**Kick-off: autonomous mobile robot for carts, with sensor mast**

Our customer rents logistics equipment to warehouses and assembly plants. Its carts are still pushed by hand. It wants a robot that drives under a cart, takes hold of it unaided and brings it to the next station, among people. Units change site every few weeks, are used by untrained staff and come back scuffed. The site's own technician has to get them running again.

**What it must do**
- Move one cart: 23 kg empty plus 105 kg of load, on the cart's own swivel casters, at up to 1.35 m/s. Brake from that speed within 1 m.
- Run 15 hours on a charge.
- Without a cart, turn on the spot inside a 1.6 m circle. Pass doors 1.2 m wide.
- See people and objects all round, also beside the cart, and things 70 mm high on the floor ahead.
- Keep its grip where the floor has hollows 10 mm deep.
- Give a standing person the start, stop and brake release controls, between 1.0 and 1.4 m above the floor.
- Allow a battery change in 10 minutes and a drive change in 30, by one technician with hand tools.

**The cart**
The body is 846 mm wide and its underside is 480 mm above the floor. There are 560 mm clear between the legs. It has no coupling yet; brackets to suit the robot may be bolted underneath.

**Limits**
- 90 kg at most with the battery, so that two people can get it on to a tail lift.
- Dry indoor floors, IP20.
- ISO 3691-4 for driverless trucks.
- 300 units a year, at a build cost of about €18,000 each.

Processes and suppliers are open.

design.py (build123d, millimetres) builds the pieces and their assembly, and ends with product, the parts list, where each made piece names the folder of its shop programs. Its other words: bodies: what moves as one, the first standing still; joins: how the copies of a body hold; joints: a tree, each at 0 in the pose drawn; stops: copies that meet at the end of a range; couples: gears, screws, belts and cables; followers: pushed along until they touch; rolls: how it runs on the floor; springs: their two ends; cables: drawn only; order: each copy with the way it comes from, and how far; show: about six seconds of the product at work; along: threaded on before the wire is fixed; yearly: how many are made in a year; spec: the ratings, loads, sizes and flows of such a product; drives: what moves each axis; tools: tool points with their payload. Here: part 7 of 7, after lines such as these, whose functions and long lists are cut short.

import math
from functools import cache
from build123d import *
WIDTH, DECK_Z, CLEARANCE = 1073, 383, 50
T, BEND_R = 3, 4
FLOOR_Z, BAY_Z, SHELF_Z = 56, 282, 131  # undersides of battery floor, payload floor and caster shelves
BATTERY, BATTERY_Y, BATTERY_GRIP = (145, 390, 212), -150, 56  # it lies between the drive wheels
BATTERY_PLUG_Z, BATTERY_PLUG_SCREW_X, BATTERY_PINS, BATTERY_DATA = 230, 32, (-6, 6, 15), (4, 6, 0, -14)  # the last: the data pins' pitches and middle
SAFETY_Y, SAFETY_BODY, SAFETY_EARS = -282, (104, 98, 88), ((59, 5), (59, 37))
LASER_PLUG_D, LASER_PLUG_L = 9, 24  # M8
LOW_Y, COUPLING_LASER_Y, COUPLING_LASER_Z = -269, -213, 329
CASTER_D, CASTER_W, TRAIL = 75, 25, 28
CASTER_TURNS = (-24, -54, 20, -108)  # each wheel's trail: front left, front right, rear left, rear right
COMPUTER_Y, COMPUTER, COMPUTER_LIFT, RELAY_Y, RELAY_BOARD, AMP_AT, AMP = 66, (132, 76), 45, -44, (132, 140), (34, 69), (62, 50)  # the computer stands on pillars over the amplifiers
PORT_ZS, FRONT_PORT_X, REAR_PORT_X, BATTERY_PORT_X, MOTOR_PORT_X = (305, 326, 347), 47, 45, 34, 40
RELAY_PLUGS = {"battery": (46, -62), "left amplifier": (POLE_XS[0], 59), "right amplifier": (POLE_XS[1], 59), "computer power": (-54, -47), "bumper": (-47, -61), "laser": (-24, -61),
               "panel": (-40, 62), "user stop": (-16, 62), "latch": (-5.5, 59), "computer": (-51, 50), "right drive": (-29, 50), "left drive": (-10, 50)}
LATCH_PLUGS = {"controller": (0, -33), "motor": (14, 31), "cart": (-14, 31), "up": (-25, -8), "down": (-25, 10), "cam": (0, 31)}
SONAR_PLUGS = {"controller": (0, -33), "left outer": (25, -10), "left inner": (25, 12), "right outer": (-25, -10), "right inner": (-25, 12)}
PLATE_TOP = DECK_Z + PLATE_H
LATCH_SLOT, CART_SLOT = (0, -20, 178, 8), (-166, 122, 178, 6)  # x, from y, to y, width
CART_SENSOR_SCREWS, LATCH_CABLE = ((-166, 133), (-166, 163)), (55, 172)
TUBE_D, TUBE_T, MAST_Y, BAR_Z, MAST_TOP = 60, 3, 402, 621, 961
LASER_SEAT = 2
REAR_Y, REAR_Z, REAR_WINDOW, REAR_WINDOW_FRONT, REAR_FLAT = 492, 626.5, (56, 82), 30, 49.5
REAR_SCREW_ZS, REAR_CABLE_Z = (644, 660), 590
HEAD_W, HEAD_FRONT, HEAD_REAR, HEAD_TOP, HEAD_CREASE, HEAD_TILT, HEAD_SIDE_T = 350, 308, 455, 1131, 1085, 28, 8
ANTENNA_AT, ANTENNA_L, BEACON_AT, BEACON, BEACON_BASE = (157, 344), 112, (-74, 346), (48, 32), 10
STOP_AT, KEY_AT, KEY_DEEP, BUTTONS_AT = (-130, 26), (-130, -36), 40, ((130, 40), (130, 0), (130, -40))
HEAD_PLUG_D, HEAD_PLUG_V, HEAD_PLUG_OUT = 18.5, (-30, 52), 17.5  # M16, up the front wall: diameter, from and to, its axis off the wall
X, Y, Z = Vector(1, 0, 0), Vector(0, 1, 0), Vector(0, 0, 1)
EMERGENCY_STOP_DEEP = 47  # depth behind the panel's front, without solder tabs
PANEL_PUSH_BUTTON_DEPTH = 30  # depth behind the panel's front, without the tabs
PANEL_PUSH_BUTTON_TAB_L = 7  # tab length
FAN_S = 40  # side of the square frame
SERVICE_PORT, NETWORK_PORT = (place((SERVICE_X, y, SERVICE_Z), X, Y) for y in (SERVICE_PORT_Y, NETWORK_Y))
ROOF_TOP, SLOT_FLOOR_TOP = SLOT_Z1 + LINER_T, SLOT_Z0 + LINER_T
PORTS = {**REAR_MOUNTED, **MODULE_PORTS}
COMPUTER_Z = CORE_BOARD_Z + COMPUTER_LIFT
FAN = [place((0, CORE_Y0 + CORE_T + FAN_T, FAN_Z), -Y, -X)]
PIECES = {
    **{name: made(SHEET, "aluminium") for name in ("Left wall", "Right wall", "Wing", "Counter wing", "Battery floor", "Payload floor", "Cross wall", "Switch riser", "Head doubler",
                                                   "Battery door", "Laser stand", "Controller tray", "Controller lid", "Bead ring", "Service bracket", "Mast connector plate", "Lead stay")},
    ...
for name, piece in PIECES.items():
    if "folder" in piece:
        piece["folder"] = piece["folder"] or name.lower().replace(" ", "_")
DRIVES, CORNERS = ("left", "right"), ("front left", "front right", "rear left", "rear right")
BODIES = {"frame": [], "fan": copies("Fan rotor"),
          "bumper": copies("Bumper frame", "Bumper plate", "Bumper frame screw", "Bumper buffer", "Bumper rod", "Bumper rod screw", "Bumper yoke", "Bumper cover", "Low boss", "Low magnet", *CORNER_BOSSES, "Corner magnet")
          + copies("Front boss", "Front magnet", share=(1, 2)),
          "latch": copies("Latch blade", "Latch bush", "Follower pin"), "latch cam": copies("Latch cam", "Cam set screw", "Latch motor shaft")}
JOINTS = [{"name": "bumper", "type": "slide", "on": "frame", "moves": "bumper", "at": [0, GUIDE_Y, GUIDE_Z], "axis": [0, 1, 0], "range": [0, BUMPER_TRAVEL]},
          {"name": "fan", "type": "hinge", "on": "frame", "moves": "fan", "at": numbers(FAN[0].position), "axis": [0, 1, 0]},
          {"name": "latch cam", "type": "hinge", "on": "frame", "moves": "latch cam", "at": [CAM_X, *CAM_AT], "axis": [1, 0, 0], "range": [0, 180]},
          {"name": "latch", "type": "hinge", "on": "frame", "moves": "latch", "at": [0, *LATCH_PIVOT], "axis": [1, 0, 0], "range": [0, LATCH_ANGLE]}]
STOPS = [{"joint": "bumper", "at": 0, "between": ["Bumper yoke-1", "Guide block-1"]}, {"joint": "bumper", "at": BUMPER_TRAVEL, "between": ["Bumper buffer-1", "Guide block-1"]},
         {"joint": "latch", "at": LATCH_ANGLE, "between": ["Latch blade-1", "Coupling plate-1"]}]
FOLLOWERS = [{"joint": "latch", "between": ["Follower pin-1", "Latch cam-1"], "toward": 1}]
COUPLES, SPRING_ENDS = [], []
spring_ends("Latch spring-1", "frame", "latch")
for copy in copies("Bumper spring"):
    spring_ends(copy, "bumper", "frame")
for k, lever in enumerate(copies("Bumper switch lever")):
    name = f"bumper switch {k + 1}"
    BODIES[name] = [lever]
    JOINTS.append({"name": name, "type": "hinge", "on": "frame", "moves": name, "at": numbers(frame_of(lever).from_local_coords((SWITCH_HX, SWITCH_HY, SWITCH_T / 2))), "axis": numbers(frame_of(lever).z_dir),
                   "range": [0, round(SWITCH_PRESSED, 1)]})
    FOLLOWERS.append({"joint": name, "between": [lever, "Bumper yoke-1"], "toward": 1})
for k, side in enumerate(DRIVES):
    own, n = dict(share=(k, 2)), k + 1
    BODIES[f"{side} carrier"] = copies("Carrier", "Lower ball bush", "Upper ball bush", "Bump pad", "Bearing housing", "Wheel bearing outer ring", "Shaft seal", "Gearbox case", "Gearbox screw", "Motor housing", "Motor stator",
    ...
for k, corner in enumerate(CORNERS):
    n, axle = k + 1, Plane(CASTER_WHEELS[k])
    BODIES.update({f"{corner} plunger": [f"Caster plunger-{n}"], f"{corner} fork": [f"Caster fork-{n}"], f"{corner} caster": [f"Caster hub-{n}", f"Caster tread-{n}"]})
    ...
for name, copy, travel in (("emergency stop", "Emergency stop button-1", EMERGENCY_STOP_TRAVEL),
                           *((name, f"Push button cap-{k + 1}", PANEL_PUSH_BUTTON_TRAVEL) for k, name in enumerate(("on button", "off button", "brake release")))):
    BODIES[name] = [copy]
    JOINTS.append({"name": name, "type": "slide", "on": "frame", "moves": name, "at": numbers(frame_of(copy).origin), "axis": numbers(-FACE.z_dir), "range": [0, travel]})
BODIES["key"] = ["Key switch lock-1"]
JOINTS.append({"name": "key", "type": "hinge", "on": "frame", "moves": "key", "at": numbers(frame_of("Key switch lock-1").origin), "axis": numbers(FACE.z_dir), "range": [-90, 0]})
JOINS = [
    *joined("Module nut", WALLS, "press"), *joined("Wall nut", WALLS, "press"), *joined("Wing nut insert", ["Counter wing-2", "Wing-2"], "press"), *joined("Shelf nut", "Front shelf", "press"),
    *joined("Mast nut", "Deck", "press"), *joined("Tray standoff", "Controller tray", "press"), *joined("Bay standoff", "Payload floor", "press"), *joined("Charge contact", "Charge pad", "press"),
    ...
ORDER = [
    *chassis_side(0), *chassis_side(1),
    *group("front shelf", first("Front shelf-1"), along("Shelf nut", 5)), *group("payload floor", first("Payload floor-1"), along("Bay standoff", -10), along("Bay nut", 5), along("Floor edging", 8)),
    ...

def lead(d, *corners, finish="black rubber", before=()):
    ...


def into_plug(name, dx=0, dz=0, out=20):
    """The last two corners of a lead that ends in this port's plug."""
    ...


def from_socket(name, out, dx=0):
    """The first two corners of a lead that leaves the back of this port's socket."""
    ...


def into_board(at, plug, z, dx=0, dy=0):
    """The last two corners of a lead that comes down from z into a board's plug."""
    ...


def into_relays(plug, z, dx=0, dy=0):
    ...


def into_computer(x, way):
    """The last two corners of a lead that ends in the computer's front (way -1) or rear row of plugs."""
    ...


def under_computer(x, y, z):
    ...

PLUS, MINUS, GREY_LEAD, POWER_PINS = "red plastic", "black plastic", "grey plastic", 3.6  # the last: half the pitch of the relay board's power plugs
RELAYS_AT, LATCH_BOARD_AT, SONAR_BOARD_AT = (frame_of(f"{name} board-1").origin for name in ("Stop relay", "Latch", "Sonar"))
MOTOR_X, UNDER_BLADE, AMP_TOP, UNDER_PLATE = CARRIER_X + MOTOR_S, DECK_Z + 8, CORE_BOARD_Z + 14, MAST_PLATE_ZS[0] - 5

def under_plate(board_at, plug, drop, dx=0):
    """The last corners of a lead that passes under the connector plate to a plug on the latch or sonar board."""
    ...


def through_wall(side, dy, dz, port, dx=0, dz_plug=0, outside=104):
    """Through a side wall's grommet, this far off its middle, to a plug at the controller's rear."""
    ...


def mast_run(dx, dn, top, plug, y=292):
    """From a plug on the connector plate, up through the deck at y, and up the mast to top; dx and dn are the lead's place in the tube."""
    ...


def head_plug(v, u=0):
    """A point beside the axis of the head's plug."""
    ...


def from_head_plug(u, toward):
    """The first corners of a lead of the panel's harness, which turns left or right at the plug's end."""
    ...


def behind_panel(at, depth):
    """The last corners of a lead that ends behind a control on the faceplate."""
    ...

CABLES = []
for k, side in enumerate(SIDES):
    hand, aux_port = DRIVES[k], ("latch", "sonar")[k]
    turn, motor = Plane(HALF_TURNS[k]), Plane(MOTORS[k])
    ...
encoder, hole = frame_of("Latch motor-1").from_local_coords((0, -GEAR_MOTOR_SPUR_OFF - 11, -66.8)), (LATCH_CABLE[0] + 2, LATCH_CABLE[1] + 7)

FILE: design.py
CABLES += [
    lead(3.5, (BATTERY_PINS[2], BATTERY_Y - T - 16, BATTERY_PLUG_Z), (BATTERY_PINS[2], -181, BATTERY_PLUG_Z), (BATTERY_PORT_X + 2, -178.5, 270), *into_plug("battery", 2, -3, 11.5), finish="orange plastic"),
    lead(3, (BATTERY_DATA[3], BATTERY_Y - T - 16, BATTERY_PLUG_Z), (BATTERY_DATA[3], -181, BATTERY_PLUG_Z), (BATTERY_PORT_X - 2, -178.5, 270), *into_plug("battery", -2, -3, 11.5), finish=GREY_LEAD),
    lead(6, (-FRONT_PORT_X, SAFETY_Y + 37, ROOF_TOP + SAFETY_BODY[2]), (-FRONT_PORT_X, SAFETY_Y + 37, PORT_ZS[2]), into_plug("safety laser")[1]),
    lead(4, (0, COUPLING_LASER_Y, COUPLING_LASER_Z - LASER_PLUG_L), (0, COUPLING_LASER_Y, 292), (0, -189, 292), (FRONT_PORT_X - 2.5, -189, 292), *into_plug("front lasers", -2.5, 0, 22)),
    lead(4, (0, LOW_Y, SHELF_Z + LASER_PLUG_L), (0, LOW_Y, 171), (FRONT_PORT_X + 2.5, -186, 171), *into_plug("front lasers", 2.5, 0, 19)),
    lead(4, *mast_run(0, 15, REAR_CABLE_Z, into_plug("crossbar", 0, -3)[1], 301), (0, REAR_Y, REAR_CABLE_Z), (0, REAR_Y, REAR_Z + LASER_SEAT - LASER_PLUG_L)),
    lead(8, *mast_run(0, 0, MAST_TOP + 13, into_plug("head")[1]), head_plug(HEAD_PLUG_V[0] - 8), head_plug(HEAD_PLUG_V[0])),
    *(lead(d, *from_socket(socket, 16), *into_plug(plug, out=16)) for d, socket, plug in ((8, "head", "panel"), (7, "crossbar", "mast lasers"))),
    lead(5, *from_head_plug(2, 1), *behind_panel((60, 0), 28)),
    lead(4, *from_head_plug(-3, -1), *behind_panel((STOP_AT[0] + 5, STOP_AT[1] - 14), EMERGENCY_STOP_DEEP)),
    lead(3, *from_head_plug(-5, -1), *behind_panel(KEY_AT, KEY_DEEP)),
    *(lead(3, *from_head_plug(5, 1), *behind_panel(button, PANEL_PUSH_BUTTON_DEPTH + PANEL_PUSH_BUTTON_TAB_L)) for button in BUTTONS_AT),
    lead(3, *from_head_plug(0, 1), (*BEACON_AT, HEAD_TOP - 32), (*BEACON_AT, HEAD_TOP - 14)),
    lead(5, *(Plane(NETWORK_PORT).from_local_coords((0, 0, z)) for z in (-28, -42)), *through_wall(1, 15, 0, "service", 0, 3, 112), finish=GREY_LEAD),
    lead(3, (CART_SLOT[0] + 6, 148, 396), (-140, 148, 396), (-110, LATCH_CABLE[1] + 5, UNDER_BLADE), (LATCH_CABLE[0] - 2, LATCH_CABLE[1] + 5, UNDER_BLADE), (LATCH_CABLE[0] - 2, LATCH_CABLE[1] + 5, 358),
         *under_plate(LATCH_BOARD_AT, LATCH_PLUGS["cart"], 3.2)),
    lead(3, encoder, encoder + X * 14, (encoder.X + 14, 155, encoder.Z), (*hole, encoder.Z), (*hole, 362), *under_plate(LATCH_BOARD_AT, LATCH_PLUGS["cam"], 0), finish=GREY_LEAD),
    *(lead(4, *into_board(board_at, plugs["controller"], PORT_ZS[2] - 3)[::-1], *into_plug(port, 0, -3, 16), finish=GREY_LEAD)
      for board_at, plugs, port in ((LATCH_BOARD_AT, LATCH_PLUGS, "latch"), (SONAR_BOARD_AT, SONAR_PLUGS, "sonar"))),
]
# the rest of the controller's inside
CABLES += [
    *(lead(5, from_socket("battery", 0, RELAY_PLUGS["battery"][0] - BATTERY_PORT_X + dx)[0], *into_relays("battery", PORT_ZS[2], dx), finish=colour) for dx, colour in ((-POWER_PINS, PLUS), (POWER_PINS, MINUS))),
    *(lead(3.5, *from_socket("charge", 120, dx), *from_socket("battery", 20, dx - 20)[::-1], finish=colour) for dx, colour in ((-2, "orange plastic"), (2, MINUS))),
    *(lead(3, *into_relays("computer power", COMPUTER_Z + 5, dx)[::-1], *into_computer(dx - 44, -1), finish=colour) for dx, colour in ((2.5, PLUS), (-2.5, MINUS))),
    lead(3, *into_relays("computer", COMPUTER_Z + 5)[::-1], *into_computer(-34, -1), finish=GREY_LEAD),
    lead(3, from_socket("bumper", 0)[0], *into_relays("bumper", PORT_ZS[1])),
    lead(3, *from_socket("safety laser", 10, 6), *into_relays("laser", PORT_ZS[2])),
    lead(4, *from_socket("panel", 20), *into_relays("panel", PORT_ZS[1])),
    lead(3, *from_socket("latch", 2, -8), (REAR_PORT_X - 8, COMPUTER_Y + 42, 330), (4, COMPUTER_Y + 20, 330), *into_relays("latch", 330)),
    lead(3, *from_socket("service", 20, -6), (10, 40, 324), *into_relays("user stop", 324)),
    lead(2.4, *(Plane(FAN[0]).from_local_coords((0, -FAN_S / 2 - rise, back)) for rise, back in ((12, 0.6), (20, 0.6), (20, -14))), *into_computer(0, -1), finish=PLUS),
    *(lead(3, *from_socket(port, 10, dx), *way, *into_computer(x, -1), finish=GREY_LEAD) for port, dx, way, x in (("battery", -6, [], 28), ("safety laser", -6, [], -24), ("front lasers", 10, [(57, -60, 343)], 48))),
    *(lead(3, from_socket(port, 0)[0], into_computer(PORTS[port][1].position.X, 1)[1], finish=GREY_LEAD) for port in ("sonar", "mast lasers", "latch")),
    *(lead(3, from_socket(port, 0, 6)[0], *under_computer(PORTS[port][1].position.X + 6, COMPUTER_Y + 28, PORT_ZS[1]), finish=GREY_LEAD) for port in ("panel", "service")),
]


def rolled(distance):
    return {"roll": distance, **{f"{corner} swivel": (90 - turn + 180) % 360 - 180 for corner, turn in zip(CORNERS, CASTER_TURNS)},
            **{f"{corner} caster": -math.degrees(2 * distance / CASTER_D) for corner in CORNERS}}


SHOW = [{"move": rolled(80), "seconds": 0.7}, {"move": rolled(450), "seconds": 1.3}, {"move": {"latch cam": 180}, "seconds": 1}, {"light": True, "seconds": 0.4},
        {"move": rolled(1000), "seconds": 1.8}, {"move": {"latch cam": 0}, "seconds": 1}]

product = {
    "name": "Autonomous mobile robot for carts, with sensor mast",
    "yearly": 300,
    "pieces": PIECES,
    "bodies": BODIES,
    "joins": JOINS,
    "joints": JOINTS,
    "stops": STOPS,
    "couples": COUPLES,
    "followers": FOLLOWERS,
    "springs": SPRING_ENDS,
    "rolls": {"along": [0, -1, 0], "wheels": [["left wheel", "Tyre-1"], ["right wheel", "Tyre-2"]]},
    # 0.42 N m rated and 1.2 at peak from each motor, through 30:1 at 85 per cent; 774 degrees a second is 1.35 m/s
    # The amplifiers ramp the speed at 0.5 m/s2 and limit the forward push of both wheels to 160 N: at the cart's height that is 69 N m of the 75 that keep the front casters down.
    # In reverse (0.3 m/s at most), and for 0.2 m after it while the rear casters swing back, the limit is 105 N: 46 N m of 50.
    "drives": [*({"joint": f"{side} wheel", "by": [f"Motor stator-{k + 1}", f"Motor rotor-{k + 1}"], "rated": 10.7, "peak": 30, "speed": 774, "brake": True} for k, side in enumerate(DRIVES)),
               {"joint": "latch cam", "by": ["Latch motor-1", "Latch motor shaft-1"], "rated": 0.7, "peak": 1.5, "speed": 210}],
    # the rated 105 kg stand on the cart's own casters and are only pushed; the plate itself carries none of it
    "tools": [{"on": "Coupling plate-1", "at": [0, 80, PLATE_TOP], "payload_kg": 105}],
    # Rails: the battery gives 25.6 V, 88 Ah, up to 52 A for seconds, through the 60 A blind-mate plug and two 40 A contacts a pole of the battery line; its gauge reports to the computer on the four data pins.
    #   The stop relay board fuses it at 30 A for each amplifier and at 7.5 A for all else: computer 4.2 A at most, safety laser, encoders and stop chain 0.6 A (2 A fuse), brakes 0.8 A (2 A fuse).
    #   All else lies behind the board's main switch: with the key on, ON closes it and the computer's contact holds it; OFF has the computer let go, and the key opens it at once.
    #   The computer's converters give 5 V 3 A (logic, Hall sensors), 12 V 3 A (screen, beacon, light discs, sonars, latch, fan) and 20 V 1 A (small lasers).
    #   The dock charges at 16 A through the two contacts and the charge plug, across the controller, to the battery's third pin; the pack switches that pin, so the contacts are dead off the dock.
    #   The computer's 35 W go through the heat bridge and a soft pad into the deck; the fan cools the amplifiers and the relays.
    # Each wheel: an amplifier (10 A, 25 A peak) drives the motor (8 A, 23 A peak) on 1.5 mm2 cores and one 40 A contact a phase, and reads Hall sensors and encoder. The module's three leads end in one plug on the rear wing.
    # Stop: two channels run through the stop button, the user stop (jumpered when unused) and a left and a right bumper switch, each to a force-guided relay that holds itself.
    #   Only pressing ON and letting it go starts the drives again, and only while the mirror contacts of the force-guided relays show that none has welded.
    #   The bumper's yoke holds its switches closed; they open after 1.2 of its 12 mm, and from 0.1 m/s the loaded robot stops in 8.5 mm.
    #   Each channel and one of the safety laser's outputs make a GO line. When either falls, the amplifiers ramp down and the latch's motor loses its supply.
    #   1.5 s later that channel's timer drops a power relay and a brake relay. The power relays lie in series ahead of the amplifiers; the second closes once 10 ohms have charged them.
    #   The brake relays lie in series in the brakes' own feed (24 V, 0.4 A each), which is also the amplifiers' torque-off line: either channel closes the brakes, whatever the motors generate.
    #   The brake release button feeds the brakes from the battery (2 A fuse) only with both its poles, also when the robot is off; while its line is live GO stays down, and the computer reads it.
    # Fields: the safety laser feeds both wheels' encoders (24 V), compares them and picks its field by their speed: 1.1 m long and as wide as the cart at 1.35 m/s, shorter as the robot slows,
    #   and under 0.1 m/s and in reverse only as wide as the base, so that it passes between a cart's legs. Its outputs come back 2 s after the field is clear, if the mirror contacts are closed.
    # Latch: the bridge on the latch board (12 V, 2 A) drives the gear motor, behind one switch for each GO line; its encoder, the two blade sensors and the cart sensor come to the same board, and that to the latch plug.
    #   A blade sensor switches within 2 mm of the catch's end of travel; from there the encoder counts the cam on to dead centre.
    # The four sonars come to the sonar board, and that to the sonar plug; a speaker and a light disc share each of these two plugs. A disc's lead parts inside its cover.
    # The safety laser (24 V) has its own plug, the low and coupling lasers share one, the side and rear lasers the crossbar's plug; each small laser's lead ends in an M8 plug.
    # Screen, buttons, key and beacon share the head's plug and one cable of 24 cores down the mast.
    #   Head, crossbar and both antennas plug into the connector plate under the mast's foot, behind the door; fixed leads go from there to the controller.
    # The joystick and network sockets behind the left hatch and the user stop behind the right one come to the service plug. The joystick's enable goes through the computer
    # A black rubber or grey lead is a cable of several cores. The ties and sleeves that hold the leads, and their service loops, aren't drawn
    "cables": CABLES,
    "order": ORDER,
    "show": SHOW,
    "spec": {"size": [WIDTH, 894, 1243], "grams": 85000, "volts": 25.6, "watts": 120, "run_hours": 15, "ip": 20,
             "loads": [{"on": "Latch blade-1", "newtons": 600, "way": [0, -1, 0], "at": [0, LATCH_SLOT[2] - 6, PLATE_TOP - 2]}]},
}
